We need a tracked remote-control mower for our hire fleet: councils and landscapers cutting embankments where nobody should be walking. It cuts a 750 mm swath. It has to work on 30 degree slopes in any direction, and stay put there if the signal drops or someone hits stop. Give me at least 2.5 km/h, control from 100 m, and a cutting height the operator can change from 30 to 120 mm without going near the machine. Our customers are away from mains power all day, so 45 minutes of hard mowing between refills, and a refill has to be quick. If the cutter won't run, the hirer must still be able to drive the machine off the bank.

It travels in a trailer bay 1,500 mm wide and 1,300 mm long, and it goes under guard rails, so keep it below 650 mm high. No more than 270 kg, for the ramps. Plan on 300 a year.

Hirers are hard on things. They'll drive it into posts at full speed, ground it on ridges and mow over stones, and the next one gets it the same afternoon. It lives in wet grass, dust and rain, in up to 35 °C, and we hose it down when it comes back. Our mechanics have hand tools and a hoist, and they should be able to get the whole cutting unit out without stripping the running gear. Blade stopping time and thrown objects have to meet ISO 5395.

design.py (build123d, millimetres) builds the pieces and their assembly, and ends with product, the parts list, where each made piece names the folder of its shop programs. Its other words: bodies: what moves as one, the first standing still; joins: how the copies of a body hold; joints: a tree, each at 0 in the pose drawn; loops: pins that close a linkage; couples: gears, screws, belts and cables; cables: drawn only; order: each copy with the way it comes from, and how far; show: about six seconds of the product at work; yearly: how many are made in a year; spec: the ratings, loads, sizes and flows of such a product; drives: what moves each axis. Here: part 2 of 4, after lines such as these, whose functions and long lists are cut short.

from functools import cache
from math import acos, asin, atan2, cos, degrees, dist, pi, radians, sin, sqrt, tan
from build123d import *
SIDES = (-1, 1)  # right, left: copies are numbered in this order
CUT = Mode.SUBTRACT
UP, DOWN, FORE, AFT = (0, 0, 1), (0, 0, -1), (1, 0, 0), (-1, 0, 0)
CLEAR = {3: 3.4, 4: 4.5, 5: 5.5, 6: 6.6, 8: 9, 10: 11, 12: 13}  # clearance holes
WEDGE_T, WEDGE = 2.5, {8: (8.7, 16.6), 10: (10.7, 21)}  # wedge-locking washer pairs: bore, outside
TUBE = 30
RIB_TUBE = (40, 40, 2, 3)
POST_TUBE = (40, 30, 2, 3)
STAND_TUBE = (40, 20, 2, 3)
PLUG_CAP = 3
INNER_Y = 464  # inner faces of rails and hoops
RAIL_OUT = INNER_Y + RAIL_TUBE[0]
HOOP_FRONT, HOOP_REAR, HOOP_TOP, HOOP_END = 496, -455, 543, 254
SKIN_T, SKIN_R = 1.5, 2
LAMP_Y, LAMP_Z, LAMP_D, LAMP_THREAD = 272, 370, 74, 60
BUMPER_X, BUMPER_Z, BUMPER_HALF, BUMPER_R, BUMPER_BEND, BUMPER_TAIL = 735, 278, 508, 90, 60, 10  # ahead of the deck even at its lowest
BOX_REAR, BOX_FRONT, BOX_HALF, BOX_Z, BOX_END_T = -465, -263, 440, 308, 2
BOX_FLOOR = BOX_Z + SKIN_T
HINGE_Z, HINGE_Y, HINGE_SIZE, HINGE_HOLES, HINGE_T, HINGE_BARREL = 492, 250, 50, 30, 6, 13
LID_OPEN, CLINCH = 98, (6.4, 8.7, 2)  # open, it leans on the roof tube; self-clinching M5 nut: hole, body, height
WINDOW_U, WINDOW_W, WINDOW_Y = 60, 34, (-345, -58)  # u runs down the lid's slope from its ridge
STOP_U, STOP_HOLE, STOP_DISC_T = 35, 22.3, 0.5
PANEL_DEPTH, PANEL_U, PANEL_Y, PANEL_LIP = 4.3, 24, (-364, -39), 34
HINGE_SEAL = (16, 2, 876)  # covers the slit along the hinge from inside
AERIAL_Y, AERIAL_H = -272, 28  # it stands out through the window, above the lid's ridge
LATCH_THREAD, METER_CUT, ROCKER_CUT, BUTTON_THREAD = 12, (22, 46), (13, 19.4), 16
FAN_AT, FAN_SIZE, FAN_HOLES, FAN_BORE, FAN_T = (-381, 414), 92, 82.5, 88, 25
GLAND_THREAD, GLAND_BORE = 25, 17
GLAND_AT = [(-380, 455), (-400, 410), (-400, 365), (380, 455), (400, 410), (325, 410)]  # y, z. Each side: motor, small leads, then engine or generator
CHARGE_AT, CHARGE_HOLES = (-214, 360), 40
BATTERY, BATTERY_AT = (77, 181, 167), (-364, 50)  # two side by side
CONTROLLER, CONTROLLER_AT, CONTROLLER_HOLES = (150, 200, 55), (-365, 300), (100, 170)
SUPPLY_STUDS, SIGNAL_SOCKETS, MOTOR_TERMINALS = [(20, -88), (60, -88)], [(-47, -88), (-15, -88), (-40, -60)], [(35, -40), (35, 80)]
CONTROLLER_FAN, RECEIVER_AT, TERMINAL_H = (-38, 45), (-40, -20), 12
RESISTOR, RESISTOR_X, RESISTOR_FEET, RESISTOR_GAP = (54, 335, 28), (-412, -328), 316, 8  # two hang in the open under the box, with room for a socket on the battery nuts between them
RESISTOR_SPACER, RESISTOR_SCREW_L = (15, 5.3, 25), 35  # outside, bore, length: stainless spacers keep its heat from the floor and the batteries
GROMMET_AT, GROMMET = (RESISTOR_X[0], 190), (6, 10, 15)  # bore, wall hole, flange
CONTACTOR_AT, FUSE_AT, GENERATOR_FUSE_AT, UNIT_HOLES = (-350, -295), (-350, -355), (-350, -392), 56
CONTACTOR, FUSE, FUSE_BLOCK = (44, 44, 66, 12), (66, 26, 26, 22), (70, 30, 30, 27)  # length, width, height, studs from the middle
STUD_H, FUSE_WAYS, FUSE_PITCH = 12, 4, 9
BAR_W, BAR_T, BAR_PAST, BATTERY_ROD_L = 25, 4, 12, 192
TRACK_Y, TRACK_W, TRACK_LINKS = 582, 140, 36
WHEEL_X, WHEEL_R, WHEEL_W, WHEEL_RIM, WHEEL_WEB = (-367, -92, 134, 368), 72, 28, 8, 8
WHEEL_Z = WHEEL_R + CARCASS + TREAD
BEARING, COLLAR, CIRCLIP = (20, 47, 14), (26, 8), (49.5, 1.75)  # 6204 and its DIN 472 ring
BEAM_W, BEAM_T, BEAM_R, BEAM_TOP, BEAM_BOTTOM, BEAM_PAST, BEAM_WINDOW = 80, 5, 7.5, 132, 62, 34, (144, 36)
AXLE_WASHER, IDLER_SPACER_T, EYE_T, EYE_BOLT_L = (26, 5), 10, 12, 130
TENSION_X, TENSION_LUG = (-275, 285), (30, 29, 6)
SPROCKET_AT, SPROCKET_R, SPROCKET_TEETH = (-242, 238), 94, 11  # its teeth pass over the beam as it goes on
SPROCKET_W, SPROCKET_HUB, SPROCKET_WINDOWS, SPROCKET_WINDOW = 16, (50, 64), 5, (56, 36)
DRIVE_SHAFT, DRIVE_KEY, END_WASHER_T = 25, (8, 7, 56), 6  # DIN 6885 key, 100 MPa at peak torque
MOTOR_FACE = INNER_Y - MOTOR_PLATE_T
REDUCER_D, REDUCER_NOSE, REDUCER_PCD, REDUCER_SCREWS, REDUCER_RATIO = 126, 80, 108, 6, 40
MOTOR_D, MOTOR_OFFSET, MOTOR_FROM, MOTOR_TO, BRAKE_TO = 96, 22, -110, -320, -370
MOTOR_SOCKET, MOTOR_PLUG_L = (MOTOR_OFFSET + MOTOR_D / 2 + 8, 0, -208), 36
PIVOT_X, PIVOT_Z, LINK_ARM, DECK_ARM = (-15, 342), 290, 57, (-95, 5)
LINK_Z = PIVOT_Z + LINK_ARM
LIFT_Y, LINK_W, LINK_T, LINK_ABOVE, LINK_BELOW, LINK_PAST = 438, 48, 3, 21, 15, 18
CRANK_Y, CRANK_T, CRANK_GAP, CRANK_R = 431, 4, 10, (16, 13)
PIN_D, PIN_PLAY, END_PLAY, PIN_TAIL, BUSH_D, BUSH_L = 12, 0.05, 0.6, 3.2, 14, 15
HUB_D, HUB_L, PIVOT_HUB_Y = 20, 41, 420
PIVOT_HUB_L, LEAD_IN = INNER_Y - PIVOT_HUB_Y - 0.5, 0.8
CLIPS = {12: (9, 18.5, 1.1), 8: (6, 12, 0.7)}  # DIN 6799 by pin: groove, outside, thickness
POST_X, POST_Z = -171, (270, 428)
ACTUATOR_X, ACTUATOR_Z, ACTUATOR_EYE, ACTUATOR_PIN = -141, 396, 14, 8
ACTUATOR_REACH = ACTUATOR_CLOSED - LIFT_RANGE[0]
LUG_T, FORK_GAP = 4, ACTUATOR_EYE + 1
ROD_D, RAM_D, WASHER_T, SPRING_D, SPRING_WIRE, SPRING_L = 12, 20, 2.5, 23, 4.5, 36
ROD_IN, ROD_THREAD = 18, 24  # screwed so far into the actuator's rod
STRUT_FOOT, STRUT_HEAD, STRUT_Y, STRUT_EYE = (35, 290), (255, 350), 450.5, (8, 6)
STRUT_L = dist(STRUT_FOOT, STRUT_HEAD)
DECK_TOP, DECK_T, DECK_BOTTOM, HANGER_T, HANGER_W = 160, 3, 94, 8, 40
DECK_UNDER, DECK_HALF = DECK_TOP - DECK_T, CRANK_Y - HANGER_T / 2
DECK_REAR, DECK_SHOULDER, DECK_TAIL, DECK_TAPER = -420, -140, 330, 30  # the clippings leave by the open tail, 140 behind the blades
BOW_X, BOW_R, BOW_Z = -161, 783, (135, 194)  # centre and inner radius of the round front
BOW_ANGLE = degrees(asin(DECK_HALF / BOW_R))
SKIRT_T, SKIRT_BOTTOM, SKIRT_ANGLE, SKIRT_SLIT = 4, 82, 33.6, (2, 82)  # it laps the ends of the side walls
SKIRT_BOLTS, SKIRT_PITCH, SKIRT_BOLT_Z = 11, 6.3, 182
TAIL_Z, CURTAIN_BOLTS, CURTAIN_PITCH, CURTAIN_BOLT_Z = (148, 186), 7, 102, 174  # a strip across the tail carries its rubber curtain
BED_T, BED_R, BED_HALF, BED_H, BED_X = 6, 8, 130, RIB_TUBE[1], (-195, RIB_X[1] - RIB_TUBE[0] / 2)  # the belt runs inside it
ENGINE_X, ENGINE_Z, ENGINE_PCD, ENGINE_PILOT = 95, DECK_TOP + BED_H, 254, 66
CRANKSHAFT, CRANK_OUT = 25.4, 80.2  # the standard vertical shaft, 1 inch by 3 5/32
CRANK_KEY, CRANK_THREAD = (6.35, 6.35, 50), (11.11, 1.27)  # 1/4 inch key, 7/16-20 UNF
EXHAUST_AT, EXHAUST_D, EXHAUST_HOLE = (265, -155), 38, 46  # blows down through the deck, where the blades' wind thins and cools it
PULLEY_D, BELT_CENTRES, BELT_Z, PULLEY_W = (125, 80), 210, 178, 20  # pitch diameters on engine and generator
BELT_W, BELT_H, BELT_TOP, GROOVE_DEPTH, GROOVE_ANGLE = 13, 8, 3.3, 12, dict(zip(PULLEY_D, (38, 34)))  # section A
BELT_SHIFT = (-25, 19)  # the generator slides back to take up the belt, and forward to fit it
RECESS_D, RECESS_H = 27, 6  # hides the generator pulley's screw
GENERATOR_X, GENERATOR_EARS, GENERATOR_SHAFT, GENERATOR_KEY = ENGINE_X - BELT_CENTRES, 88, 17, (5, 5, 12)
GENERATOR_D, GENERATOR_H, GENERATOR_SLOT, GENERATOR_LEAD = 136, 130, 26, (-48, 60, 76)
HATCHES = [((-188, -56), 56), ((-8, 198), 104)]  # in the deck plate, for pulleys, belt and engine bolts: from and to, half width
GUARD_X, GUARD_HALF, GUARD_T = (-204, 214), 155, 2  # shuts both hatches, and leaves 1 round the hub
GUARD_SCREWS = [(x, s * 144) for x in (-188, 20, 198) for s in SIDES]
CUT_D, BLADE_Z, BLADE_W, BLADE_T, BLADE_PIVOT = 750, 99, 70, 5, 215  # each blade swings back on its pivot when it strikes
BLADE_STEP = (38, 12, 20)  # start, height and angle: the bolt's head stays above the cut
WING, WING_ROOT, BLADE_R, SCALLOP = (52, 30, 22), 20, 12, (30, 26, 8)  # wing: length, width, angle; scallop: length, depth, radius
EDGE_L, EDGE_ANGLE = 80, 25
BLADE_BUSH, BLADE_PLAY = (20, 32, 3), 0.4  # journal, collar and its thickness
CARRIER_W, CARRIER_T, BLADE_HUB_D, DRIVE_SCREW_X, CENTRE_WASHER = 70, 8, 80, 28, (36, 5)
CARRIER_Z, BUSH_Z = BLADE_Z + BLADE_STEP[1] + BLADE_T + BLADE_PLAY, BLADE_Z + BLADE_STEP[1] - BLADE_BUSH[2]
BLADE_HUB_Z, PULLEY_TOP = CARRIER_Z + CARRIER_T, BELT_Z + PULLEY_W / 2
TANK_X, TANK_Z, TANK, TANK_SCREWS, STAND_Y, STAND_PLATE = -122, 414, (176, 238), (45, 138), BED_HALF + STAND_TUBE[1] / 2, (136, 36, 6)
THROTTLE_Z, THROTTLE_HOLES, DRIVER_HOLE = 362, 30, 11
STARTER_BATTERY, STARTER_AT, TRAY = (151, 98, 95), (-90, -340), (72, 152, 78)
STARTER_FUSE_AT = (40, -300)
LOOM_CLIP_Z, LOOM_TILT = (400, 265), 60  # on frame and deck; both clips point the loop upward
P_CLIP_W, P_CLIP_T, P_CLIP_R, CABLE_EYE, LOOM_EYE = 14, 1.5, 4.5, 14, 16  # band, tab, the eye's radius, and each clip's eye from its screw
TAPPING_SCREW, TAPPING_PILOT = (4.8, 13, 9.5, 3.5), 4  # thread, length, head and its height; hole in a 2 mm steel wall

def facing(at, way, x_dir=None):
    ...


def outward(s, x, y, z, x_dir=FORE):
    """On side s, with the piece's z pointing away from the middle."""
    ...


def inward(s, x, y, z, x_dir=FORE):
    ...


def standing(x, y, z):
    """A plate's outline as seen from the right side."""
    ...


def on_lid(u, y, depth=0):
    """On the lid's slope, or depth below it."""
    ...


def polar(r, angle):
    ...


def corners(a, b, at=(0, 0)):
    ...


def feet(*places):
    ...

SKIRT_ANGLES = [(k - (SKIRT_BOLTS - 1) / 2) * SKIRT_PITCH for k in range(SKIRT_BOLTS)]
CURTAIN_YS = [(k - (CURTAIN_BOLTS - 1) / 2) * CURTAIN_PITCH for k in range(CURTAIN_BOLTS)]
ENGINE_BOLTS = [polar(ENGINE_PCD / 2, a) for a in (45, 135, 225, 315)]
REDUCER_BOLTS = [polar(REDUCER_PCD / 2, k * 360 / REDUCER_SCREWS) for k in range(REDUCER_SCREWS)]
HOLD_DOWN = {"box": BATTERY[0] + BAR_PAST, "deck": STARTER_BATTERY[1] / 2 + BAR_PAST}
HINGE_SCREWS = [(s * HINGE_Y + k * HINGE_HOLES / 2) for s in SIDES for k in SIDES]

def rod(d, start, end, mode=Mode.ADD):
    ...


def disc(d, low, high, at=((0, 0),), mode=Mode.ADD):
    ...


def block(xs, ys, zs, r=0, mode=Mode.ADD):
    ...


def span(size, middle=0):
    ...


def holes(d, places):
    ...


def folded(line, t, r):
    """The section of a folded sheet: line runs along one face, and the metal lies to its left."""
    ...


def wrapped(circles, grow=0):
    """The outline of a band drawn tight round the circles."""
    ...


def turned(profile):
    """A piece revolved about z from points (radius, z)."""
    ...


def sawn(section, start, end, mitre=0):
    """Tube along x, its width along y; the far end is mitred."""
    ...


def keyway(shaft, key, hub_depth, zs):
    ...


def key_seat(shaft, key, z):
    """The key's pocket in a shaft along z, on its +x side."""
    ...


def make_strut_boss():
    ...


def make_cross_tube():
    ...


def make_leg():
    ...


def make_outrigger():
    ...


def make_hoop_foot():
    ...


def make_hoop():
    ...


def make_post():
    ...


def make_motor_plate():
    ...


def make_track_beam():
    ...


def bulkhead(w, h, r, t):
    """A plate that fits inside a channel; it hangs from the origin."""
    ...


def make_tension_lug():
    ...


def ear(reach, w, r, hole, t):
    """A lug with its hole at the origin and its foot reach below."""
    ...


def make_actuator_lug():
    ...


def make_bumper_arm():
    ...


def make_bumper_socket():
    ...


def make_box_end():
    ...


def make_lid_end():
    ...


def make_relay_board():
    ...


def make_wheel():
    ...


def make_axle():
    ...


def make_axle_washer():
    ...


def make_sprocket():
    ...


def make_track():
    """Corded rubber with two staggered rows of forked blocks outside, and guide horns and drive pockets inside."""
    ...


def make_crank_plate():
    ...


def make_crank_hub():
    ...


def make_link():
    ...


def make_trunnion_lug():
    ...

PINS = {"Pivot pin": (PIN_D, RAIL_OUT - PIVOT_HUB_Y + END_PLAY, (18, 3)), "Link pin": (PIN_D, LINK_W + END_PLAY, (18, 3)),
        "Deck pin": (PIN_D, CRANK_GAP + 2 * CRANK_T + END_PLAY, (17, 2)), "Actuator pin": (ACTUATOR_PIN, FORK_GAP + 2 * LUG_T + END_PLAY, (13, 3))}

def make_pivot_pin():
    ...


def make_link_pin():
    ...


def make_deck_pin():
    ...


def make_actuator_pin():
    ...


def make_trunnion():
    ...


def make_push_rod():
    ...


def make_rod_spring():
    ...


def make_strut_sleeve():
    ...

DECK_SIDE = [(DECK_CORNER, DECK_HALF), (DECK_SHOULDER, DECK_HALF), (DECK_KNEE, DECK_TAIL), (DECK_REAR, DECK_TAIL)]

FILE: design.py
def make_deck_plate():
    with BuildPart() as plate:
        with BuildSketch():
            with BuildLine():
                Polyline(*DECK_SIDE, *[(x, -y) for x, y in DECK_SIDE[::-1]])
                CenterArc((BOW_X, 0), BOW_R, -BOW_ANGLE, 2 * BOW_ANGLE)
            make_face()
            for xs, half in HATCHES:
                with Locations((sum(xs) / 2, 0)):
                    RectangleRounded(xs[1] - xs[0], 2 * half, 12, mode=CUT)
            holes(EXHAUST_HOLE, [(ENGINE_X + EXHAUST_AT[0], EXHAUST_AT[1])])
            holes(CLEAR[6], GUARD_SCREWS)
            holes(CLEAR[5], feet(STARTER_FUSE_AT))
        extrude(amount=DECK_T)
    return plate.part


def make_engine_bed():
    """A channel that carries engine and generator, and houses their belt above the deck plate."""
    with BuildPart() as bed:
        section = folded([(BED_HALF, 0), (BED_HALF, BED_H), (-BED_HALF, BED_H), (-BED_HALF, 0)], BED_T, BED_R)
        extrude(Plane.YZ.offset(BED_X[0]) * section, amount=BED_X[1] - BED_X[0], dir=FORE)
        with BuildSketch(Plane.XY.offset(BED_H)):
            with Locations((ENGINE_X, 0)):
                Circle(ENGINE_PILOT / 2 + 0.2)
            with Locations(*[(ENGINE_X + x, y) for x, y in ENGINE_BOLTS]):
                Circle(CLEAR[10] / 2)
            with Locations(*[(GENERATOR_X, s * GENERATOR_EARS) for s in SIDES]):
                Circle(8 / 2)  # tapped
            SlotCenterPoint((GENERATOR_X + sum(BELT_SHIFT) / 2, 0), (GENERATOR_X + BELT_SHIFT[1], 0), GENERATOR_SLOT)
        extrude(amount=-BED_T, mode=CUT)
    return bed.part


def make_bed_end():
    return bulkhead(2 * (BED_HALF - BED_T), BED_H - BED_T, BED_R, DECK_T)


def make_deck_wall():
    """One side; turned over, it is the other."""
    with BuildPart() as wall:
        extrude(folded(DECK_SIDE, DECK_T, DECK_T), amount=(DECK_UNDER - DECK_BOTTOM) / 2, both=True)
    return wall.part


CURTAIN_SLITS = [y + CURTAIN_PITCH / 2 for y in CURTAIN_YS[:-1]]


def tail_strip(low, t, slits=()):
    """Flat, with x across the machine and y up."""
    with BuildPart() as strip:
        with BuildSketch():
            with Locations((0, low)):
                Rectangle(2 * DECK_TAIL, TAIL_Z[1] - low, align=(Align.CENTER, Align.MIN))
            holes(CLEAR[6], [(y, CURTAIN_BOLT_Z) for y in CURTAIN_YS])
            for y in slits:
                with Locations((y, low)):
                    Rectangle(SKIRT_SLIT[0], 2 * (TAIL_Z[0] - low), mode=CUT)
        extrude(amount=t)
    return strip.part


def make_tail_strip():
    return tail_strip(TAIL_Z[0], DECK_T)


def make_curtain():
    return tail_strip(SKIRT_BOTTOM, SKIRT_T, CURTAIN_SLITS)


def bow(r, t, zs, angle):
    """A strip rolled about z, with the holes of the skirt's bolts."""
    with BuildPart() as strip:
        with BuildSketch(Plane.XZ.rotated((0, 0, -angle))):
            with Locations((r + t / 2, sum(zs) / 2)):
                Rectangle(t, zs[1] - zs[0])
        revolve(axis=Axis.Z, revolution_arc=2 * angle)
        for a in SKIRT_ANGLES:
            rod(CLEAR[6], (*polar(r - 1, a), SKIRT_BOLT_Z), (*polar(r + t + 1, a), SKIRT_BOLT_Z), CUT)
    return strip.part


def make_deck_bow():
    return bow(BOW_R, DECK_T, BOW_Z, BOW_ANGLE)


SLIT_ANGLES = [a + SKIRT_PITCH / 2 for a in SKIRT_ANGLES[:-1]]


def make_skirt():
    with BuildPart() as skirt:
        add(bow(BOW_R + DECK_T, SKIRT_T, (SKIRT_BOTTOM, BOW_Z[1]), SKIRT_ANGLE))
        with Locations(*[Rot(0, 0, a) * Pos(BOW_R + DECK_T, 0, SKIRT_BOTTOM) for a in SLIT_ANGLES]):
            Box(4 * SKIRT_T, SKIRT_SLIT[0], 2 * SKIRT_SLIT[1], mode=CUT)
    return skirt.part


def make_deck_rib():
    return sawn(RIB_TUBE, -DECK_HALF, DECK_HALF)


def make_side_rib():
    return sawn(RIB_TUBE, BED_HALF, DECK_HALF)


def make_hanger():
    return ear(PIVOT_Z + DECK_ARM[1] - DECK_BOTTOM - 20, HANGER_W, CRANK_R[1] + 1, BUSH_D, HANGER_T)


def make_tank_post():
    with BuildPart() as post:
        add(sawn(STAND_TUBE, DECK_TOP, TANK_Z - STAND_PLATE[2]))
        for d, zs in ((CLEAR[5], (0, STAND_TUBE[1])), (DRIVER_HOLE, (-STAND_TUBE[1], 0))):  # the screws clamp one wall only
            disc(d, *zs, [(THROTTLE_Z + s * THROTTLE_HOLES / 2, 0) for s in SIDES], CUT)
        disc(TAPPING_PILOT, -STAND_TUBE[1], 0, [(LOOM_CLIP_Z[1], 0)], CUT)
    return post.part


def make_tank_plate():
    with BuildPart() as plate:
        with BuildSketch():
            RectangleRounded(*STAND_PLATE[:2], 4)
            holes(6, [(s * TANK_SCREWS[0], TANK_SCREWS[1] - STAND_Y) for s in SIDES])
        extrude(amount=STAND_PLATE[2])
    return plate.part


def make_battery_tray():
    length, half, h = TRAY[0], TRAY[1] / 2, TRAY[2]
    with BuildPart() as tray:
        extrude(Plane.YZ * folded([(half, 0), (half, h), (-half, h), (-half, 0)], DECK_T, DECK_T), amount=length / 2, both=True)
        disc(CLEAR[6], h - DECK_T, h, [(0, s * HOLD_DOWN["deck"]) for s in SIDES], CUT)
    return tray.part


def make_belt_guard():
    with BuildPart() as guard:
        block(GUARD_X, span(2 * GUARD_HALF), (0, GUARD_T), 12)
        disc(BLADE_HUB_D + 2, 0, GUARD_T, [(ENGINE_X, 0)], CUT)
        disc(CLEAR[6], 0, GUARD_T, GUARD_SCREWS, CUT)
    return guard.part


def vee(pitch_d, z):
    """The flanks and floor of an A-section groove at height z, from below."""
    top = pitch_d / 2 + BELT_TOP
    floor = BELT_W / 2 - GROOVE_DEPTH * tan(radians(GROOVE_ANGLE[pitch_d] / 2))
    return [(top, z - BELT_W / 2), (top - GROOVE_DEPTH, z - floor), (top - GROOVE_DEPTH, z + floor), (top, z + BELT_W / 2)]


BLADE_HUB_L, DRIVE_SCREW_DEPTH = PULLEY_TOP - BLADE_HUB_Z, (14, 19)


def make_blade_hub():
    rim, low = PULLEY_D[0] / 2 + BELT_TOP, BLADE_HUB_L - PULLEY_W
    with BuildPart() as hub:
        add(turned([(CRANKSHAFT / 2, 0), (BLADE_HUB_D / 2, 0), (BLADE_HUB_D / 2, low), (rim, low), *vee(PULLEY_D[0], low + PULLEY_W / 2), (rim, BLADE_HUB_L),
                    (CRANKSHAFT / 2 + 0.8, BLADE_HUB_L), (CRANKSHAFT / 2, BLADE_HUB_L - 0.8)]))
        keyway(CRANKSHAFT, CRANK_KEY, 3, (0, BLADE_HUB_L))
        for d, depth in zip((8, 6.8), DRIVE_SCREW_DEPTH):
            disc(d, 0, depth, [(s * DRIVE_SCREW_X, 0) for s in SIDES], CUT)
    return hub.part


def make_generator_pulley():
    rim, bore = PULLEY_D[1] / 2 + BELT_TOP, GENERATOR_SHAFT / 2
    with BuildPart() as pulley:
        add(turned([(bore, RECESS_H), (RECESS_D / 2, RECESS_H), (RECESS_D / 2, 0), (rim, 0), *vee(PULLEY_D[1], PULLEY_W / 2), (rim, PULLEY_W),
                    (bore + 0.8, PULLEY_W), (bore, PULLEY_W - 0.8)]))
        keyway(GENERATOR_SHAFT, GENERATOR_KEY, 2.3, (0, PULLEY_W))
    return pulley.part


def make_blade_carrier():
    with BuildPart() as carrier:
        with BuildSketch():
            SlotCenterToCenter(2 * BLADE_PIVOT, CARRIER_W)
            holes(12, [(s * BLADE_PIVOT, 0) for s in SIDES])  # tapped
            holes(CLEAR[8], [(s * DRIVE_SCREW_X, 0) for s in SIDES])
            holes(CRANKSHAFT + 0.3, [(0, 0)])  # the crankshaft's end centres it
        extrude(amount=CARRIER_T)
    return carrier.part


BLADE_BUSH_L = CARRIER_Z - BUSH_Z
BLADE_BUSH_PROFILE = [(6.25, 0), (BLADE_BUSH[1] / 2, 0), (BLADE_BUSH[1] / 2, BLADE_BUSH[2]), (BLADE_BUSH[0] / 2, BLADE_BUSH[2]),
                      (BLADE_BUSH[0] / 2, BLADE_BUSH_L), (6.25, BLADE_BUSH_L)]


def make_blade_bush():
    return turned(BLADE_BUSH_PROFILE)


BLADE_TIP = sqrt((CUT_D / 2)**2 - (BLADE_W / 2)**2) - BLADE_PIVOT


def make_blade():
    """The origin lies under its pivot, in the cutting plane. It turns clockwise seen from above: the edge leads at -y, and the raised wing trails."""
    half, (start, step, slope), wing = BLADE_W / 2, BLADE_STEP, BLADE_TIP - WING[0]
    (length, depth, r), (dy, dz) = SCALLOP, polar(*WING[1:])
    with BuildSketch() as plan:
        Polygon((0, -half), (BLADE_TIP, -half), (BLADE_TIP, 0), (wing, 0), (wing, half), (0, half), align=None)
        Circle(half)
        holes(BLADE_BUSH[0] + BLADE_PLAY, [(0, 0)])
    with BuildSketch() as scallop:
        Polygon((wing - length, half), (wing - length / 2, half - depth), (wing, half - depth), (wing, half), align=None)
        fillet(scallop.vertices().group_by(Axis.Y)[0], r)
    with BuildPart() as blade:
        side = folded([(-BLADE_W, step), (start, step), (start + step / tan(radians(slope)), 0), (BLADE_TIP, 0)], BLADE_T, BLADE_R)
        extrude(Plane.XZ * side, amount=half, both=True)
        extrude(plan.sketch, amount=step + BLADE_T, dir=UP, mode=Mode.INTERSECT)
        extrude(scallop.sketch, amount=BLADE_T, dir=UP, mode=CUT)
        extrude(Plane.YZ.offset(BLADE_TIP) * folded([(0, 0), (WING_ROOT, 0), (WING_ROOT + dy, dz)], BLADE_T, BLADE_R), amount=WING[0], dir=AFT)
        with BuildSketch(Plane.YZ.offset(BLADE_TIP)):
            Polygon((-half, 0), (BLADE_T / tan(radians(EDGE_ANGLE)) - half, BLADE_T), (-half, BLADE_T), align=None)
        extrude(amount=EDGE_L, dir=AFT, mode=CUT)
    return blade.part


# ---- Bought: track gearmotor. z points outward from its mounting face, x up to the motor's axis ----

MOTOR_AXIS = [(MOTOR_OFFSET, 0)]
SHAFT_SHOULDER = TRACK_Y - SPROCKET_HUB[1] / 2 - MOTOR_FACE
SHAFT_END = SHAFT_SHOULDER + SPROCKET_HUB[1] - 1
OUTPUT_BEARINGS, ROTOR_BEARINGS, ROTOR_SHAFT = (2, 52), (MOTOR_FROM - 12, MOTOR_TO + 2), 15


def make_reducer_case():
    with BuildPart() as case:
        disc(REDUCER_D, -60, 0)
        extrude(Pos(0, 0, MOTOR_FROM) * wrapped([(0, 0, REDUCER_D / 2 - 5), (MOTOR_OFFSET, 0, MOTOR_D / 2 + 2)]), amount=-60 - MOTOR_FROM, dir=UP)
        disc(REDUCER_NOSE, 0, SHAFT_SHOULDER - 10)
        chamfer(case.edges().group_by(Axis.Z)[-1], 1)
        disc(90, MOTOR_FROM + 6, -10, mode=CUT)  # gear room
        disc(62, -10, SHAFT_SHOULDER - 10, mode=CUT)
        disc(ROTOR_SHAFT + 1, MOTOR_FROM, MOTOR_FROM + 6, MOTOR_AXIS, CUT)
        disc(8, -18, 0, REDUCER_BOLTS, CUT)
    return case.part


def make_reducer_shaft():
    with BuildPart() as shaft:
        disc(DRIVE_SHAFT, 0, SHAFT_END)
        chamfer(shaft.edges().group_by(Axis.Z)[-1], 1)
        disc(30, -20, SHAFT_SHOULDER)
        disc(36, -20, OUTPUT_BEARINGS[0])
        disc(84, -60, -14)  # the gear train
        disc(2 * MOTOR_OFFSET - ROTOR_SHAFT - 2, MOTOR_FROM + 10, -60)
        disc(10, SHAFT_END - 24, SHAFT_END, mode=CUT)
        key_seat(DRIVE_SHAFT, DRIVE_KEY, TRACK_Y - MOTOR_FACE)
    return shaft.part


def make_output_seal():
    """Rotary seal 30 x 62 x 7; its lip and its rubber jacket are drawn into shaft and bore."""
    return turned([(14.6, 2), (16.5, 0.5), (17.5, 1.5), (17, 5), (28.5, 5), (28.5, 0), (31.5, 0), (31.5, 7), (16.5, 7)])


def make_motor_housing():
    with BuildPart() as housing:
        disc(MOTOR_D, BRAKE_TO, MOTOR_FROM, MOTOR_AXIS)
        fillet(housing.edges().group_by(Axis.Z)[0], 6)
        for z in (MOTOR_FROM - 14, MOTOR_TO):  # end shields
            disc(MOTOR_D + 3, z, z + 14, MOTOR_AXIS)
        rod(28, (MOTOR_OFFSET, *MOTOR_SOCKET[1:]), MOTOR_SOCKET)
        disc(MOTOR_D - 8, MOTOR_TO + 14, MOTOR_FROM - 14, MOTOR_AXIS, CUT)
        disc(MOTOR_D - 6, BRAKE_TO + 3, MOTOR_TO, MOTOR_AXIS, CUT)
        disc(35, MOTOR_TO, MOTOR_FROM, MOTOR_AXIS, CUT)
    return housing.part


def make_motor_plug():
    """Keyed, with a bayonet ring: three power contacts and eight small ones."""
    with BuildPart() as plug:
        disc(24, 0, MOTOR_PLUG_L)
        fillet(plug.edges().group_by(Axis.Z)[-1], 3)
        disc(32, 0, 14)
        with Locations((0, 0, 7)), PolarLocations(16, 12):
            Box(2, 3, 14, mode=CUT)
    return plug.part


def make_motor_rotor():
    with BuildPart() as rotor:
        disc(ROTOR_SHAFT, MOTOR_TO - 24, MOTOR_FROM + 30, MOTOR_AXIS)
        disc(48, MOTOR_TO + 45, MOTOR_FROM - 45, MOTOR_AXIS)
        disc(66, MOTOR_TO - 6, MOTOR_TO - 0.3, MOTOR_AXIS)  # brake disc
    return rotor.part


@cache
def ring(bore, outside, length):
    with BuildPart() as piece:
        disc(outside, 0, length)
        disc(bore, 0, length, mode=CUT)
    return piece.part


def make_brake():
    with BuildPart() as brake:
        disc(MOTOR_D - 12, MOTOR_TO - 40, MOTOR_TO, MOTOR_AXIS)
        disc(68, MOTOR_TO - 6.3, MOTOR_TO, MOTOR_AXIS, CUT)
        disc(ROTOR_SHAFT + 4, MOTOR_TO - 40, MOTOR_TO, MOTOR_AXIS, CUT)
    return brake.part


# ---- Bought: lift actuator and gas spring, along x from the rear pin ----

def make_actuator():
    motor_z, gear, tube = 38, (14, 46), 141
    with BuildPart() as actuator:
        extrude(Plane.YZ.offset(gear[0]) * wrapped([(0, 0, 19), (0, motor_z, 21)]), amount=gear[1] - gear[0], dir=FORE)
        fillet(actuator.faces().sort_by(Axis.X)[0].edges(), 3)
        rod(20, (0, -ACTUATOR_EYE / 2, 0), (0, ACTUATOR_EYE / 2, 0))
        block((0, gear[0]), span(ACTUATOR_EYE), span(20))
        rod(ACTUATOR_PIN + 0.1, (0, -ACTUATOR_EYE, 0), (0, ACTUATOR_EYE, 0), CUT)
        with BuildSketch(Plane.YZ.offset(gear[1])):  # ribbed tube
            RectangleRounded(29, 29, 6)
            with GridLocations(29, 12, 2, 2):
                Rectangle(3, 3, mode=CUT)
        extrude(amount=tube - gear[1] - 8)
        with BuildSketch(Plane.YZ.offset(tube - 8)):
            RectangleRounded(32, 32, 7)
        extrude(amount=8)
        for d, end in ((38, tube - 7), (34, tube - 1), (16, tube + 6)):  # motor and its end cap
            rod(d, (gear[1], 0, motor_z), (end, 0, motor_z))
        rod(RAM_D + 0.1, (gear[0] + 4, 0, 0), (tube, 0, 0), CUT)
    return actuator.part


def make_actuator_rod():
    with BuildPart() as ram:
        rod(RAM_D, (ACTUATOR_REACH - 155, 0, 0), (ACTUATOR_REACH, 0, 0))
        rod(ROD_D, (ACTUATOR_REACH - ROD_THREAD, 0, 0), (ACTUATOR_REACH, 0, 0), CUT)
    return ram.part


def strut_eye(x, way):
    rod(14, (x, -STRUT_EYE[1] / 2, 0), (x, STRUT_EYE[1] / 2, 0))
    block(sorted((x, x + way * 16)), span(STRUT_EYE[1]), span(8))
    rod(STRUT_EYE[0], (x, -STRUT_EYE[1], 0), (x, STRUT_EYE[1], 0), CUT)


def make_strut_tube():
    with BuildPart() as tube:
        rod(15, (14, 0, 0), (138, 0, 0))
        chamfer(tube.edges().filter_by(GeomType.CIRCLE), 1.5)
        rod(6.1, (20, 0, 0), (138, 0, 0), CUT)
        strut_eye(0, 1)
    return tube.part


def make_strut_rod():
    with BuildPart() as ram:
        rod(6, (82, 0, 0), (STRUT_L - 10, 0, 0))
        strut_eye(STRUT_L, -1)
    return ram.part


# ---- Bought: engine. The origin is the crankshaft on the mounting face; the cylinder points forward ----

CASE_TOP, SHROUD_TOP, SCREEN_TOP, SCREEN_R, CYLINDER_Z = 178, 250, 282, 98, 88
DIPSTICK, CHOKE, SOLENOID, STARTER, LOOM_PLUG = (-92, 160), (-8, 240), (-29, -173), (50, -152), (-134, -172, 141)
DIPSTICK_TOP, CHOKE_TOP, SOLENOID_Z = 226, 214, 142
CRANK_END, GENERATOR_END = -CRANK_OUT, PULLEY_TOP - PULLEY_W + RECESS_H + 0.5 - ENGINE_Z
CRANK_KEY_Z = (BLADE_HUB_Z + PULLEY_TOP) / 2


def make_crankcase():
    with BuildPart() as case:
        block((-105, 115), span(230), (14, CASE_TOP), 60)
        block(span(216), span(216), (0, 24), 18)
        disc(ENGINE_PILOT, PULLEY_TOP + 1 - ENGINE_Z, 0)
        rod(100, (100, 0, CYLINDER_Z), (230, 0, CYLINDER_Z))
        with Locations((168, 0, CYLINDER_Z)), GridLocations(11, 0, 9, 1):
            Box(4, 136, 136)
        block((218, 272), span(140), span(140, CYLINDER_Z), 12)  # head
        block((272, 304), span(110), span(100, CYLINDER_Z), 14)  # rocker cover
        rod(36, (245, -110, CYLINDER_Z), (245, 110, CYLINDER_Z))  # ports
        rod(66, (40, 100, 50), (40, 185, 50))  # oil filter
        rod(20, (-70, 85, 40), (*DIPSTICK, 106))
        disc(22, 96, DIPSTICK_TOP, [DIPSTICK])
        rod(16, (CHOKE[0], 100, 146), (*CHOKE, 146))
        disc(24, 136, CHOKE_TOP, [CHOKE])
        block(span(50, STARTER[0]), (STARTER[1], -100), (CASE_TOP - 16, CASE_TOP - 2))
        block(span(24, SOLENOID[0]), (SOLENOID[1] - 12, -100), (SOLENOID_Z - 6, SOLENOID_Z))
        block((LOOM_PLUG[0], SOLENOID[0]), span(10, LOOM_PLUG[1]), (LOOM_PLUG[2] - 12, LOOM_PLUG[2] - 9))
        block(span(10, SOLENOID[0]), span(10, LOOM_PLUG[1]), (LOOM_PLUG[2] - 12, SOLENOID_Z - 4))
        disc(170, 30, CASE_TOP - 20, mode=CUT)
        disc(35.1, -20, CASE_TOP, mode=CUT)
        disc(10, 0, 20, ENGINE_BOLTS, CUT)
    return case.part


def make_crankshaft():
    end, shoulder = CRANK_END, PULLEY_TOP - ENGINE_Z
    with BuildPart() as shaft:
        disc(CRANKSHAFT, end, shoulder)
        chamfer(shaft.edges().group_by(Axis.Z)[0], 1)
        disc(35, shoulder, CASE_TOP + 20)
        for z in (30.3, CASE_TOP - 50.3):  # webs
            disc(130, z, z + 30)
        disc(196, CASE_TOP + 6, CASE_TOP + 30)  # flywheel, with its fan
        with Locations((0, 0, CASE_TOP + 42)), PolarLocations(68, 16):
            Box(44, 3, 26, rotation=(0, 0, 25))
        disc(CRANK_THREAD[0], end, end + 32, mode=CUT)
        key_seat(CRANKSHAFT, CRANK_KEY, CRANK_KEY_Z - ENGINE_Z)
    return shaft.part


def make_shroud():
    with BuildPart() as shroud:
        block((-118, 215), span(296), (CASE_TOP, SHROUD_TOP - 14), 75)
        fillet(shroud.faces().sort_by(Axis.Z)[-1].edges(), 26)
        disc(2 * SCREEN_R + 28, SHROUD_TOP - 30, SHROUD_TOP)
        fillet(shroud.faces().sort_by(Axis.Z)[-1].edges(), 4)
        disc(2 * SCREEN_R + 10, CASE_TOP, SHROUD_TOP - 12, mode=CUT)
        block((0, 205), span(150), (CASE_TOP, SHROUD_TOP - 26), 20, CUT)
        disc(2 * SCREEN_R - 8, CASE_TOP, SHROUD_TOP, mode=CUT)
    return shroud.part


def make_fan_screen():
    with BuildPart() as screen:
        with BuildSketch(Plane.XY.offset(SCREEN_TOP - 3)):
            for r in range(SCREEN_R, 20, -9):
                Circle(r)
                Circle(r - 3.5, mode=CUT)
            Circle(19)
            with PolarLocations(SCREEN_R / 2 + 7, 16):
                Rectangle(SCREEN_R - 18, 3)
        extrude(amount=3)
        with Locations((0, 0, SHROUD_TOP)):
            add(ring(2 * SCREEN_R - 7, 2 * SCREEN_R, SCREEN_TOP - SHROUD_TOP - 3))
        with Locations((0, 0, SHROUD_TOP + 17)), PolarLocations(SCREEN_R, 48):
            Box(12, 6, 18, mode=CUT)
    return screen.part


def make_silencer():
    """Its outlet has a spark arrester, and an air-gapped sleeve where it passes the deck plate."""
    y, mouth = EXHAUST_AT[1], DECK_UNDER - 8 - ENGINE_Z
    with BuildPart() as silencer:
        rod(90, (130, y, CYLINDER_Z), (300, y, CYLINDER_Z))
        fillet(silencer.edges().filter_by(GeomType.CIRCLE), 12)
        disc(EXHAUST_D, mouth, CYLINDER_Z, [EXHAUST_AT])
        disc(EXHAUST_D - 2, mouth, 30, [EXHAUST_AT], CUT)
        disc(26, mouth, 30, [EXHAUST_AT])
        disc(24, mouth, CYLINDER_Z, [EXHAUST_AT], CUT)
    return silencer.part


def make_air_cleaner():
    with BuildPart() as cleaner:
        block((170, 290), (110, 215), (CYLINDER_Z - 35, CASE_TOP - 2), 20)
        fillet(cleaner.faces().sort_by(Axis.Z)[-1].edges(), 10)
    return cleaner.part


def make_starter():
    with BuildPart() as starter:
        disc(66, 36, CASE_TOP - 16, [STARTER])
        fillet(starter.edges().group_by(Axis.Z)[0], 8)
    return starter.part


def make_solenoid():
    with BuildPart() as solenoid:
        disc(38, 24, 66)
        fillet(solenoid.edges().group_by(Axis.Z)[-1], 5)
        disc(48, 20, 26)
        disc(42, 0, 20)
        disc(40, 38, 54)  # strap, with its eye
        block((18, 38), span(2), (38, 54))
        rod(7, (30, -2, 46), (30, 2, 46), CUT)
        rod(6, (-34, 0, 10), (34, 0, 10))  # studs and their nuts
        with Locations(*[facing((s * 20, 0, 10), (s, 0, 0)) for s in SIDES]):
            add(panel_nut(5, 10, 6))
    return solenoid.part


def knob(d, h, scallops):
    with BuildPart() as cap:
        disc(d, 0, h)
        fillet(cap.edges().group_by(Axis.Z)[-1], h / 5)
        with PolarLocations(0.62 * d, scallops):
            Cylinder(0.16 * d, 2 * h, mode=CUT)
    return cap.part


def make_plug():
    """A keyed six-way plug in its socket."""
    with BuildPart() as plug:
        block((-22, 0), span(22), span(18), 2)
        block((0, 20), span(18), span(14), 2)
        block((-8, 10), span(6), (7, 11))
    return plug.part


# ---- Bought: generator, belt, tank and throttle ----

def make_generator():
    middle, travel, (x, y, z) = -sum(BELT_SHIFT) / 2, BELT_SHIFT[1] - BELT_SHIFT[0], GENERATOR_LEAD
    with BuildPart() as generator:
        disc(GENERATOR_D, 0, GENERATOR_H)
        fillet(generator.edges().group_by(Axis.Z)[-1], 14)
        block(span(travel + 28, middle), span(2 * GENERATOR_EARS + 26), (0, 12), 12)
        with BuildSketch():  # slots to fit and tighten the belt
            with Locations(*[(middle, s * GENERATOR_EARS) for s in SIDES]):
                SlotCenterToCenter(travel, CLEAR[8])
        extrude(amount=12, mode=CUT)
        with Locations((0, 0, GENERATOR_H - 28)), PolarLocations(GENERATOR_D / 2, 18):
            Box(8, 8, 20, mode=CUT)
        with Locations((0, 0, GENERATOR_H)), PolarLocations(36, 20):
            Box(30, 4, 12, mode=CUT)
        block(span(26, x), (30, y), span(26, z))  # terminal box
        disc(92, 20, GENERATOR_H - 24, mode=CUT)
        disc(22.1, 0, GENERATOR_H - 10, mode=CUT)
    return generator.part


def make_generator_rotor():
    end, shoulder = GENERATOR_END, PULLEY_TOP - ENGINE_Z
    with BuildPart() as rotor:
        disc(GENERATOR_SHAFT, end, shoulder)
        disc(22, shoulder, GENERATOR_H - 12)
        disc(90, 20.3, GENERATOR_H - 24.3)
        disc(6, end, end + 16, mode=CUT)
        key_seat(GENERATOR_SHAFT, GENERATOR_KEY, (end + shoulder) / 2)
    return rotor.part


def make_belt():
    pulleys = [(0, 0, PULLEY_D[0] / 2), (-BELT_CENTRES, 0, PULLEY_D[1] / 2)]
    low = BELT_W / 2 - BELT_H * tan(radians(GROOVE_ANGLE[PULLEY_D[0]] / 2))
    with BuildPart() as belt:
        with BuildSketch(Plane.XZ):
            top = pulleys[0][2] + BELT_TOP
            Polygon((top, -BELT_W / 2), (top, BELT_W / 2), (top - BELT_H, low), (top - BELT_H, -low), align=None)
        sweep(path=wrapped(pulleys).face().outer_wire())
    return belt.part


TANK_TOP, TANK_BOTTOM, TANK_TAP = 60, -54, (30, 80)


def tank_body(wall):
    with BuildPart() as body:
        for z, less in ((TANK_BOTTOM + wall, 14), (0, 0), (TANK_TOP - wall, 8)):
            with BuildSketch(Plane.XY.offset(z)):
                RectangleRounded(TANK[0] - less - 2 * wall, TANK[1] - less - 2 * wall, 32 - less / 2 - wall)
        loft(ruled=True)
        fillet(body.edges().group_by(Axis.Z)[0] + body.edges().group_by(Axis.Z)[-1], 14 - wall)
    return body.part


def make_tank():
    with BuildPart() as tank:
        add(tank_body(0))
        block(span(TANK[0] + 12), span(TANK[1] + 12), (0, 3), 38)  # seam
        block(span(2 * TANK_SCREWS[0] + 30), span(2 * TANK_SCREWS[1] + 22), (0, 3), 10)
        with BuildSketch(Plane.XY.offset(TANK_TOP)):
            with Locations((0, 72)):
                RectangleRounded(136, 56, 12)
        extrude(amount=5, taper=35)
        disc(46, TANK_TOP - 1, TANK_TOP + 12)
        disc(18, TANK_BOTTOM - 20, TANK_BOTTOM + 1, [TANK_TAP])
        add(tank_body(1), mode=CUT)
        disc(40, TANK_TOP - 2, TANK_TOP + 12, mode=CUT)
        disc(5, TANK_BOTTOM - 20, TANK_BOTTOM + 2, [TANK_TAP], CUT)
        disc(CLEAR[6], 0, 3, corners(2 * TANK_SCREWS[0], 2 * TANK_SCREWS[1]), CUT)
    return tank.part


def make_tank_cap():
    with BuildPart() as cap:
        add(knob(72, 19, 8))
        disc(36, 19, 21)
        disc(46, 0, 10, mode=CUT)
    return cap.part


def make_fuel_gauge():
    with BuildPart() as gauge:
        block(span(76), span(26), (0, 7), 5)
        block(span(46), span(12), (5, 7), 3, CUT)
        disc(7, 7, 9, [(s * 31, 0) for s in SIDES])
    return gauge.part


THROTTLE_AXIS = (0, 28, 13)


def make_throttle():
    """Its back lies on z = 0, and y is up."""
    with BuildPart() as housing:
        block(span(56), (-24, 44), (0, 26), 6)
        block(span(60), (12, 46), span(4.4, THROTTLE_AXIS[2]), mode=CUT)
        disc(6, 4, 22, [THROTTLE_AXIS[:2]])
        disc(5, 0, 9, [(0, s * THROTTLE_HOLES / 2) for s in SIDES], CUT)
    return housing.part

def make_throttle_lever():
    with BuildPart() as lever:
        block(span(12), (THROTTLE_AXIS[1] - 7, 84), span(4, THROTTLE_AXIS[2]), 5)
        with Locations((0, 90, THROTTLE_AXIS[2] + 6)):
            Sphere(15)
        disc(6.1, 0, 26, [THROTTLE_AXIS[:2]], CUT)
    return lever.part


# ---- Bought: electrics ----

def battery_posts(size):
    return [(s * (size[0] / 2 - 14), size[1] / 2 - 14) for s in SIDES]


@cache
def battery(size):
    with BuildPart() as cell:
        block(span(size[0]), span(size[1]), (0, size[2]), 4)
        seam = (size[2] - 19, size[2] - 17.5)  # of its lid
        block(span(size[0]), span(size[1]), seam, mode=CUT)
        block(span(size[0] - 2), span(size[1] - 2), seam, 3)
        for x, y in battery_posts(size):
            block(span(30, x), span(30, y), (size[2] - 10, size[2]), mode=CUT)
        disc(12, size[2] - 10, size[2] - 3, battery_posts(size))
    return cell.part


def make_controller():
    (w, length, h), (x, y) = CONTROLLER, CONTROLLER_FAN
    with BuildPart() as case:
        block(span(w), span(length), (0, h), 8)
        block(span(66, x), span(66, y), (h, h + 8), 5)  # its own fan, under a grille
        with BuildSketch(Plane.XY.offset(h + 8)):
            with Locations(CONTROLLER_FAN):
                for r in range(30, 8, -6):
                    Circle(r)
                    Circle(r - 4, mode=CUT)
                Rectangle(62, 2, mode=CUT)
                Rectangle(2, 62, mode=CUT)
        extrude(amount=-14, mode=CUT)
        disc(8, h, h + TERMINAL_H, SUPPLY_STUDS)
        for x, y in SIGNAL_SOCKETS:  # keyed
            block(span(16, x), span(10, y), (h, h + TERMINAL_H))
        for x, y in MOTOR_TERMINALS:  # three M6 studs for ring lugs, and a keyed socket for Hall sensors and brake; all pass the gland one by one
            block(span(66, x), span(32, y), (h, h + 3), 3)
            disc(6, h + 3, h + TERMINAL_H, [(x + 22 * k, y) for k in (-1, 0, 1)])
            block(span(13, x + 11), span(7, y + 11), (h + 3, h + TERMINAL_H))
        disc(5, 0, 10, corners(*CONTROLLER_HOLES), CUT)
    return case.part


def make_brake_resistor():
    """Its feet stand on z = 0."""
    w, length, h = RESISTOR
    with BuildPart() as resistor:
        block(span(w), span(length), (RESISTOR_GAP, RESISTOR_GAP + h))
        with Locations((0, 0, RESISTOR_GAP + h)), GridLocations(8, 0, 6, 1):
            Box(4, length, 8, mode=CUT)
        for s in SIDES:
            block(span(w), span(length - RESISTOR_FEET, s * RESISTOR_FEET / 2), (0, RESISTOR_GAP))
        disc(5, 0, 12, [(0, s * RESISTOR_FEET / 2) for s in SIDES], CUT)
    return resistor.part


def make_resistor_spacer():
    outside, bore, length = RESISTOR_SPACER
    with BuildPart() as spacer:
        disc(outside, 0, length)
        disc(bore, 0, length, mode=CUT)
    return spacer.part


def make_grommet():
    bore, neck, flange = (d / 2 for d in GROMMET)
    return turned([(bore, -2), (neck, -2), (neck + 1, 0), (neck, 0), (neck, SKIN_T), (flange, SKIN_T), (flange, SKIN_T + 2), (bore, SKIN_T + 2)])


def make_hinge_seal():
    w, t, length = HINGE_SEAL
    with BuildPart() as seal:
        block((-t, 0), span(length), span(w))
    return seal.part


def make_receiver():
    with BuildPart() as receiver:
        block(span(52), span(30), (0, 15), 3)
        block((14, 24), span(24), (9, 15), mode=CUT)
        disc(6, 15, 23, [(-20, 0)])  # aerial socket
    return receiver.part


@cache
def footed(body):
    """A switchgear unit on a foot with two tapped holes, its two studs on top."""
    with BuildPart() as unit:
        block(span(UNIT_HOLES + 14), span(body[1]), (0, 9), 5)
        block(span(body[0]), span(body[1]), (9, body[2]), 8)
        disc(8, body[2], body[2] + STUD_H, [(s * body[3], 0) for s in SIDES])
        disc(5, 0, 9, feet((0, 0)), CUT)
    return unit.part


def make_fuse_block():
    with BuildPart() as fuses:
        add(footed(FUSE_BLOCK))
        with Locations((0, 0, FUSE_BLOCK[2] + 3)), GridLocations(FUSE_PITCH, 0, FUSE_WAYS, 1):
            Box(5, 19, 6)
    return fuses.part


def make_charge_socket():
    with BuildPart() as socket:
        block(span(52), (-22, 40), (0, 22), 4)
        disc(5, 0, 10, [(s * CHARGE_HOLES / 2, 0) for s in SIDES], CUT)
    return socket.part


def make_charge_cap():
    with BuildPart() as cap:
        block(span(40), (40, 58), (1, 27), 5)
        fillet(cap.faces().sort_by(Axis.Z)[-1].edges(), 3)
    return cap.part


def make_fan():
    with BuildPart() as fan:
        block(span(FAN_SIZE), span(FAN_SIZE), (0, FAN_T), 5)
        disc(FAN_BORE, 0, FAN_T, mode=CUT)
        with Locations((0, 0, FAN_T - 1.5)), PolarLocations(0, 2, 45, 180):
            Box(FAN_BORE + 2, 4, 3)
        disc(36, 4, FAN_T)
        with Locations((0, 0, 12)), PolarLocations(29, 7):  # impeller
            Box(26, 20, 1.2, rotation=(35, 0, 0))
        disc(3.8, 0, FAN_T, corners(FAN_HOLES, FAN_HOLES), CUT)
    return fan.part


GUARD_WIRE = 1.6


def make_fan_guard():
    with BuildPart() as guard:
        with BuildSketch():
            with PolarLocations(0, 2, 45, 180):
                Rectangle(FAN_HOLES * sqrt(2), GUARD_WIRE)
            with Locations(*corners(FAN_HOLES, FAN_HOLES)):
                Circle(4.2)
                Circle(2.5, mode=CUT)
        extrude(amount=GUARD_WIRE)
        with Locations((0, 0, 1.3 * GUARD_WIRE)):
            for r in range(9, 46, 6):
                Torus(r, GUARD_WIRE / 2)
    return guard.part


def make_lamp():
    with BuildPart() as lamp:
        disc(LAMP_D, 0, 7)
        fillet(lamp.edges().group_by(Axis.Z)[-1], 2.5)
        disc(LAMP_THREAD, -32, 0)
        disc(LAMP_D - 10, 3, 7, mode=CUT)
        disc(14, -3, 3, [(0, 0), *(polar(19, 60 * k) for k in range(6))], CUT)  # reflector cups
    return lamp.part


def make_lamp_lens():
    with BuildPart() as lens:
        disc(LAMP_D - 10, 3, 11)
        fillet(lens.edges().group_by(Axis.Z)[-1], 4)
    return lens.part


def panel_body(head, thread, depth):
    """A part for a round panel hole: its head lies on z = 0."""
    with BuildPart() as body:
        disc(head[0], 0, head[1])
        fillet(body.edges().group_by(Axis.Z)[-1], 1)
        disc(thread, -depth, 0)
    return body.part


def panel_nut(thread, flats, t):
    with BuildPart() as nut:
        with BuildSketch():
            RegularPolygon(flats / 2, 6, major_radius=False)
            Circle(thread / 2, mode=CUT)
        extrude(amount=t)
    return nut.part


def make_stop_body():
    with BuildPart() as body:
        add(panel_body((29.5, 9), 22, 13))
        block(span(14), span(18), (-36, -13), 3)  # two NC contacts
        disc(18.2, -4, 9, mode=CUT)
    return body.part


def make_stop_head():
    with BuildPart() as head:
        disc(40, 15, 28)
        fillet(head.edges().group_by(Axis.Z)[-1], 6)
        disc(18, 2, 15)
    return head.part


def make_aerial():
    with BuildPart() as aerial:
        add(panel_body((19, 5), BUTTON_THREAD, 14))
        with Locations((0, 0, 5)):
            Cone(5, 3, AERIAL_H - 5, align=(Align.CENTER, Align.CENTER, Align.MIN))
        fillet(aerial.edges().group_by(Axis.Z)[-1], 2.5)
    return aerial.part


def make_latch_post():
    with BuildPart() as post:
        add(panel_body((20, PANEL_DEPTH), LATCH_THREAD, 10))
        disc(8.1, 2, PANEL_DEPTH, mode=CUT)
    return post.part


def make_latch_wing():
    """Its underside is ramped, and draws the lid down on its gasket."""
    (length, w), sole, (run, rise) = (48, 10), PANEL_DEPTH + 0.2, (4, 1.8)
    with BuildPart() as wing:
        for z, less in ((sole, run), (sole + rise, 0), (sole + 12, 0)):
            with BuildSketch(Plane.XY.offset(z)):
                RectangleRounded(length - 2 * less, w - 2 * less, 4.5 - less)
        loft(ruled=True)
        fillet(wing.faces().sort_by(Axis.Z)[-1].edges(), 3)
        disc(8, 2.2, sole + rise + 1)
    return wing.part


def snap_in(cut, bezel, depth):
    """A part that snaps into a rectangular cut-out."""
    with BuildPart() as body:
        block(span(cut[0] + 3), span(cut[1] + 3), (0, bezel), 1)
        block(span(cut[0] - 0.2), span(cut[1] - 0.2), (-depth, 0))
        block(span(cut[0] / 2), span(cut[1] + 0.8), (-SKIN_T - 3, -SKIN_T))  # barbs
    return body.part


def make_gland():
    with BuildPart() as gland:
        add(panel_nut(GLAND_BORE, 30, 7))
        disc(29, 7, 26)
        fillet(gland.edges().group_by(Axis.Z)[-1], 5)
        disc(GLAND_THREAD, -9, 0)
        disc(GLAND_BORE, -9, 26, mode=CUT)
    return gland.part


def hinge_leaf(way, barrel):
    """Torque hinge, open flat on z = 0 with its pin along y."""
    r, half = HINGE_BARREL / 2, HINGE_SIZE / 2
    with BuildPart() as leaf:
        block(sorted((way * (r + 0.3), way * half)), (-half, half), (0, HINGE_T), 2)
        block(sorted((0, way * (r + 3))), barrel, (0, HINGE_T))
        rod(HINGE_BARREL, (0, barrel[0], r), (0, barrel[1], r))
        rod(6 if way < 0 else 6.05, (0, -half, r), (0, half, r), Mode.ADD if way < 0 else CUT)
        with Locations(*[(way * HINGE_HOLES / 2, s * HINGE_HOLES / 2, HINGE_T) for s in SIDES]):
            CounterSinkHole(2.65, 5.6, counter_sink_angle=90)
    return leaf.part


def p_clip(screw, reach):
    eye = [(x, reach, P_CLIP_R) for x in span(P_CLIP_W)]
    with BuildPart() as clip:
        block(span(P_CLIP_W), (-7, reach - 2), (0, P_CLIP_T), 1)
        rod(2 * P_CLIP_R, *eye)
        rod(6, *eye, CUT)
        disc(CLEAR[screw], 0, 2, mode=CUT)
    return clip.part


def make_cable_clip():
    return p_clip(6, CABLE_EYE)


def make_loom_clip():
    return p_clip(5, LOOM_EYE)


# ---- Bought: standard parts ----

HEXAGON = {5: (8, 3.5, 4.7, 6.2), 6: (10, 4, 5.2, 7), 8: (13, 5.3, 6.8, 9.2), 10: (16, 6.4, 8.4, 11.4), 12: (18, 7.5, 10.8, 14.4),
           CRANK_THREAD[0]: (16, 7, 0, 0)}  # flats, head, nut, lock nut


@cache
def bolt(d, length):
    with BuildPart() as screw:
        with BuildSketch():
            RegularPolygon(HEXAGON[d][0] / 2, 6, major_radius=False)
        extrude(amount=HEXAGON[d][1])
        disc(d, -length, 0)
    return screw.part


@cache
def round_head(d, length, head, h):
    with BuildPart() as screw:
        disc(head, 0, h)
        fillet(screw.edges().group_by(Axis.Z)[-1], 0.7 * h)
        disc(d, -length, 0)
        with BuildSketch(Plane.XY.offset(h)):
            RegularPolygon(d / 3, 6, major_radius=False)
        extrude(amount=-0.6 * h, mode=CUT)
    return screw.part


def button(d, length):
    return round_head(d, length, 1.75 * d + 0.75 * (d == 5), 0.55 * d)


@cache
def countersunk(d, length):
    return turned([(0, 0), (1.12 * d, 0), (d / 2, -0.62 * d), (d / 2, -length), (0, -length)])


@cache
def nut(d, lock=True):
    flats, _, plain, high = HEXAGON[d]
    with BuildPart() as piece:
        add(panel_nut(d, flats, plain))
        if lock:
            with Locations((0, 0, plain)):
                add(ring(d, 0.9 * flats, high - plain))
    return piece.part


@cache
def e_clip(pin):
    groove, outside, t = CLIPS[pin]
    with BuildPart() as clip:
        add(ring(groove, outside, t))
        block((0, outside), span(0.85 * groove), (0, t), mode=CUT)
    return clip.part


def wedge_washer(d):
    return ring(*WEDGE[d], WEDGE_T)


def make_clinch_nut():
    hole, body, h = CLINCH
    return turned([(2.5, -0.9), (hole / 2, -0.9), (hole / 2, 0), (body / 2, 0), (body / 2, h), (2.5, h)])


def make_battery_rod():
    return turned([(0, 0), (3, 0), (3, -BATTERY_ROD_L), (0, -BATTERY_ROD_L)])


def make_circlip():
    with BuildPart() as clip:
        add(ring(CIRCLIP[0] - 8.8, *CIRCLIP))
        block(span(7), (-CIRCLIP[0], 0), (0, CIRCLIP[1]), mode=CUT)
    return clip.part


def make_eye_bolt():
    with BuildPart() as eye:
        disc(20, 0, EYE_T)
        rod(10, (0, 0, EYE_T / 2), (EYE_BOLT_L, 0, EYE_T / 2))
        disc(10.2, 0, EYE_T, mode=CUT)
    return eye.part


def parallel_key(shaft, key):
    """In its seat on the +x side of a shaft along z."""
    with BuildPart() as piece:
        with BuildSketch(Plane.YZ.offset(shaft / 2 - key[1] * 0.57)):
            SlotOverall(key[2], key[0], rotation=90)
        extrude(amount=key[1])
    return piece.part


def tube_plug(section):
    w, h, wall, r = section
    with BuildPart() as plug:
        block(span(w), span(h), (0, PLUG_CAP), r)
        chamfer(plug.faces().sort_by(Axis.Z)[-1].edges(), 1)
        block(span(w - 2 * wall - 2), span(h - 2 * wall - 2), (-8, 0), r - wall)
        for z in (-8, -5.5, -3):  # ribs, bent back to the tube's bore
            block(span(w - 2 * wall), span(h - 2 * wall), (z, z + 1.5), r - wall)
        block(span(w - 2 * wall - 6), span(h - 2 * wall - 6), (-8, 0), mode=CUT)
    return plug.part


# ---- Where the repeated groups stand ----

ACROSS = Rot(0, 0, 90)
WHEELS = [(s, x) for s in SIDES for x in WHEEL_X]
BEARING_Z = (-COLLAR[1] / 2 - BEARING[2], COLLAR[1] / 2)
AXLE_ENDS = lambda xs: [facing((x, s * TRACK_Y + k * BEAM_W / 2, WHEEL_Z), (0, k, 0), FORE if x < 0 else AFT) for s in SIDES for x in xs for k in SIDES]
END_WHEELS, MID_WHEELS = (WHEEL_X[0], WHEEL_X[-1]), WHEEL_X[1:-1]
TENSIONERS = [(x, s * TRACK_Y + k * BEAM_W / 2, k) for s in SIDES for x in TENSION_X for k in SIDES]
DRIVES = [outward(s, SPROCKET_AT[0], MOTOR_FACE, SPROCKET_AT[1], UP) for s in SIDES]
CRANKS = [(s, x) for s in SIDES for x in PIVOT_X]
PIVOT_HUBS, LINK_HUBS = [outward(s, x, PIVOT_HUB_Y, PIVOT_Z) for s, x in CRANKS], [outward(s, x, LIFT_Y - HUB_L / 2, LINK_Z) for s, x in CRANKS]
BUSHES = [place * Pos(0, 0, z) for pair in zip(PIVOT_HUBS, LINK_HUBS) for place, length in zip(pair, (PIVOT_HUB_L, HUB_L)) for z in (0.5, length - BUSH_L - 0.5)]
DECK_PIN_Z = PIVOT_Z + DECK_ARM[1]
PIN_PLACES = {"Pivot pin": [outward(s, x, RAIL_OUT, PIVOT_Z, UP) for s, x in CRANKS],
              "Link pin": [outward(s, x, LIFT_Y + LINK_W / 2, LINK_Z, DOWN) for s, x in CRANKS],
              "Deck pin": [outward(s, x + DECK_ARM[0], CRANK_Y + CRANK_GAP / 2 + CRANK_T, DECK_PIN_Z, DOWN) for s, x in CRANKS],
              "Actuator pin": [outward(s, ACTUATOR_X, LIFT_Y + FORK_GAP / 2 + LUG_T, ACTUATOR_Z, DOWN) for s in SIDES]}
CLIPPED = lambda name: [place * Pos(0, 0, -PINS[name][1] - CLIPS[PINS[name][0]][2] - 0.05) for place in PIN_PLACES[name]]
ON_ROD = lambda s, x: facing((x, s * LIFT_Y, ACTUATOR_Z), FORE, UP)
STRUT_TILT = degrees(atan2(STRUT_HEAD[1] - STRUT_FOOT[1], STRUT_HEAD[0] - STRUT_FOOT[0]))
STRUTS = [Pos(STRUT_FOOT[0], s * STRUT_Y, STRUT_FOOT[1]) * Rot(0, -STRUT_TILT, 0) for s in SIDES]
ENGINE, GENERATOR, TANK_PLACE = Pos(ENGINE_X, 0, ENGINE_Z), Pos(GENERATOR_X, 0, ENGINE_Z), Pos(TANK_X, 0, TANK_Z)
CUTTER = Pos(ENGINE_X, 0, 0)
ON_BOW = lambda r, a, way: Pos(BOW_X, 0, 0) * facing((*polar(r, a), SKIRT_BOLT_Z), (*polar(way, a), 0), UP)
ON_TAIL = lambda behind, y=0, z=0, way=AFT: facing((DECK_REAR - behind, y, z), way, (0, -1, 0))
BLADES = [CUTTER * Rot(0, 0, a) * Pos(BLADE_PIVOT, 0, 0) for a in (0, 180)]
THROTTLE = facing((TANK_X, STAND_Y + STAND_TUBE[1] / 2, THROTTLE_Z), (0, 1, 0), AFT)
BUMPER = Pos(BUMPER_X, 0, BUMPER_Z)
BOX_OUT = BOX_HALF + BOX_END_T
HINGES = [facing((BOX_FRONT, s * HINGE_Y, HINGE_Z), FORE, UP) for s in SIDES]
HINGE_FIXINGS = [(y, HINGE_Z + way * HINGE_HOLES / 2) for way in SIDES for y in HINGE_SCREWS]
GLANDS = [facing((BOX_FRONT, y, z), FORE, UP) for y, z in GLAND_AT]
ON_CONTROLLER = Pos(*CONTROLLER_AT, BOX_FLOOR + CONTROLLER[2])
LAMPS = [facing((HOOP_FRONT, s * LAMP_Y, LAMP_Z), FORE, UP) for s in SIDES]
ON_PANEL = lambda y: on_lid(WINDOW_U, y, PANEL_DEPTH)
BEHIND = Pos(0, 0, -SKIN_T) * Rot(180, 0, 0)  # a nut behind a skin
STOP = on_lid(STOP_U, 0)
CHARGE = standing(CHARGE_AT[0], -BOX_OUT, CHARGE_AT[1])
BATTERIES = [Pos(BATTERY_AT[0], BATTERY_AT[1] + s * BATTERY[0] / 2, BOX_FLOOR) * Rot(0, 0, -90) for s in SIDES]
BATTERY_RODS, BAR_TOP = [(BATTERY_AT[0], BATTERY_AT[1] + s * HOLD_DOWN["box"]) for s in SIDES], BOX_FLOOR + BATTERY[2] + BAR_T
LEAD_PLUG_AT = (10, INNER_Y + TUBE / 2, HOOP_TOP - TUBE / 2 - 9)
LOOM_CLIPS = [place * Rot(0, 0, -LOOM_TILT) for place in (inward(-1, POST_X, LIFT_Y - POST_TUBE[0] / 2, LOOM_CLIP_Z[0]),
                                                          outward(-1, TANK_X, STAND_Y + STAND_TUBE[1] / 2, LOOM_CLIP_Z[1], AFT))]

if __name__ == "__main__":
    cross_tube, leg, outrigger, foot, hoop, post = make_cross_tube(), make_leg(), make_outrigger(), make_hoop_foot(), make_hoop(), make_post()
    motor_plate, beam, tension_lug, actuator_lug, arm, socket = make_motor_plate(), make_track_beam(), make_tension_lug(), make_actuator_lug(), make_bumper_arm(), make_bumper_socket()
    box_end, lid_end, board, wheel, axle, axle_washer = make_box_end(), make_lid_end(), make_relay_board(), make_wheel(), make_axle(), make_axle_washer()
    sprocket, track, crank_plate, crank_hub, link, trunnion_lug = make_sprocket(), make_track(), make_crank_plate(), make_crank_hub(), make_link(), make_trunnion_lug()
    pivot_pin, link_pin, deck_pin, actuator_pin, trunnion, push_rod = make_pivot_pin(), make_link_pin(), make_deck_pin(), make_actuator_pin(), make_trunnion(), make_push_rod()
    spring, strut_boss, strut_sleeve, wall, rib, hanger = make_rod_spring(), make_strut_boss(), make_strut_sleeve(), make_deck_wall(), make_side_rib(), make_hanger()
    tank_post, tank_plate, blade, reducer, reducer_shaft = make_tank_post(), make_tank_plate(), make_blade(), make_reducer_case(), make_reducer_shaft()
    housing, rotor, brake, actuator, actuator_rod = make_motor_housing(), make_motor_rotor(), make_brake(), make_actuator(), make_actuator_rod()
    strut_tube, strut_rod, plug, fan, guard, lamp, lens = make_strut_tube(), make_strut_rod(), make_plug(), make_fan(), make_fan_guard(), make_lamp(), make_lamp_lens()
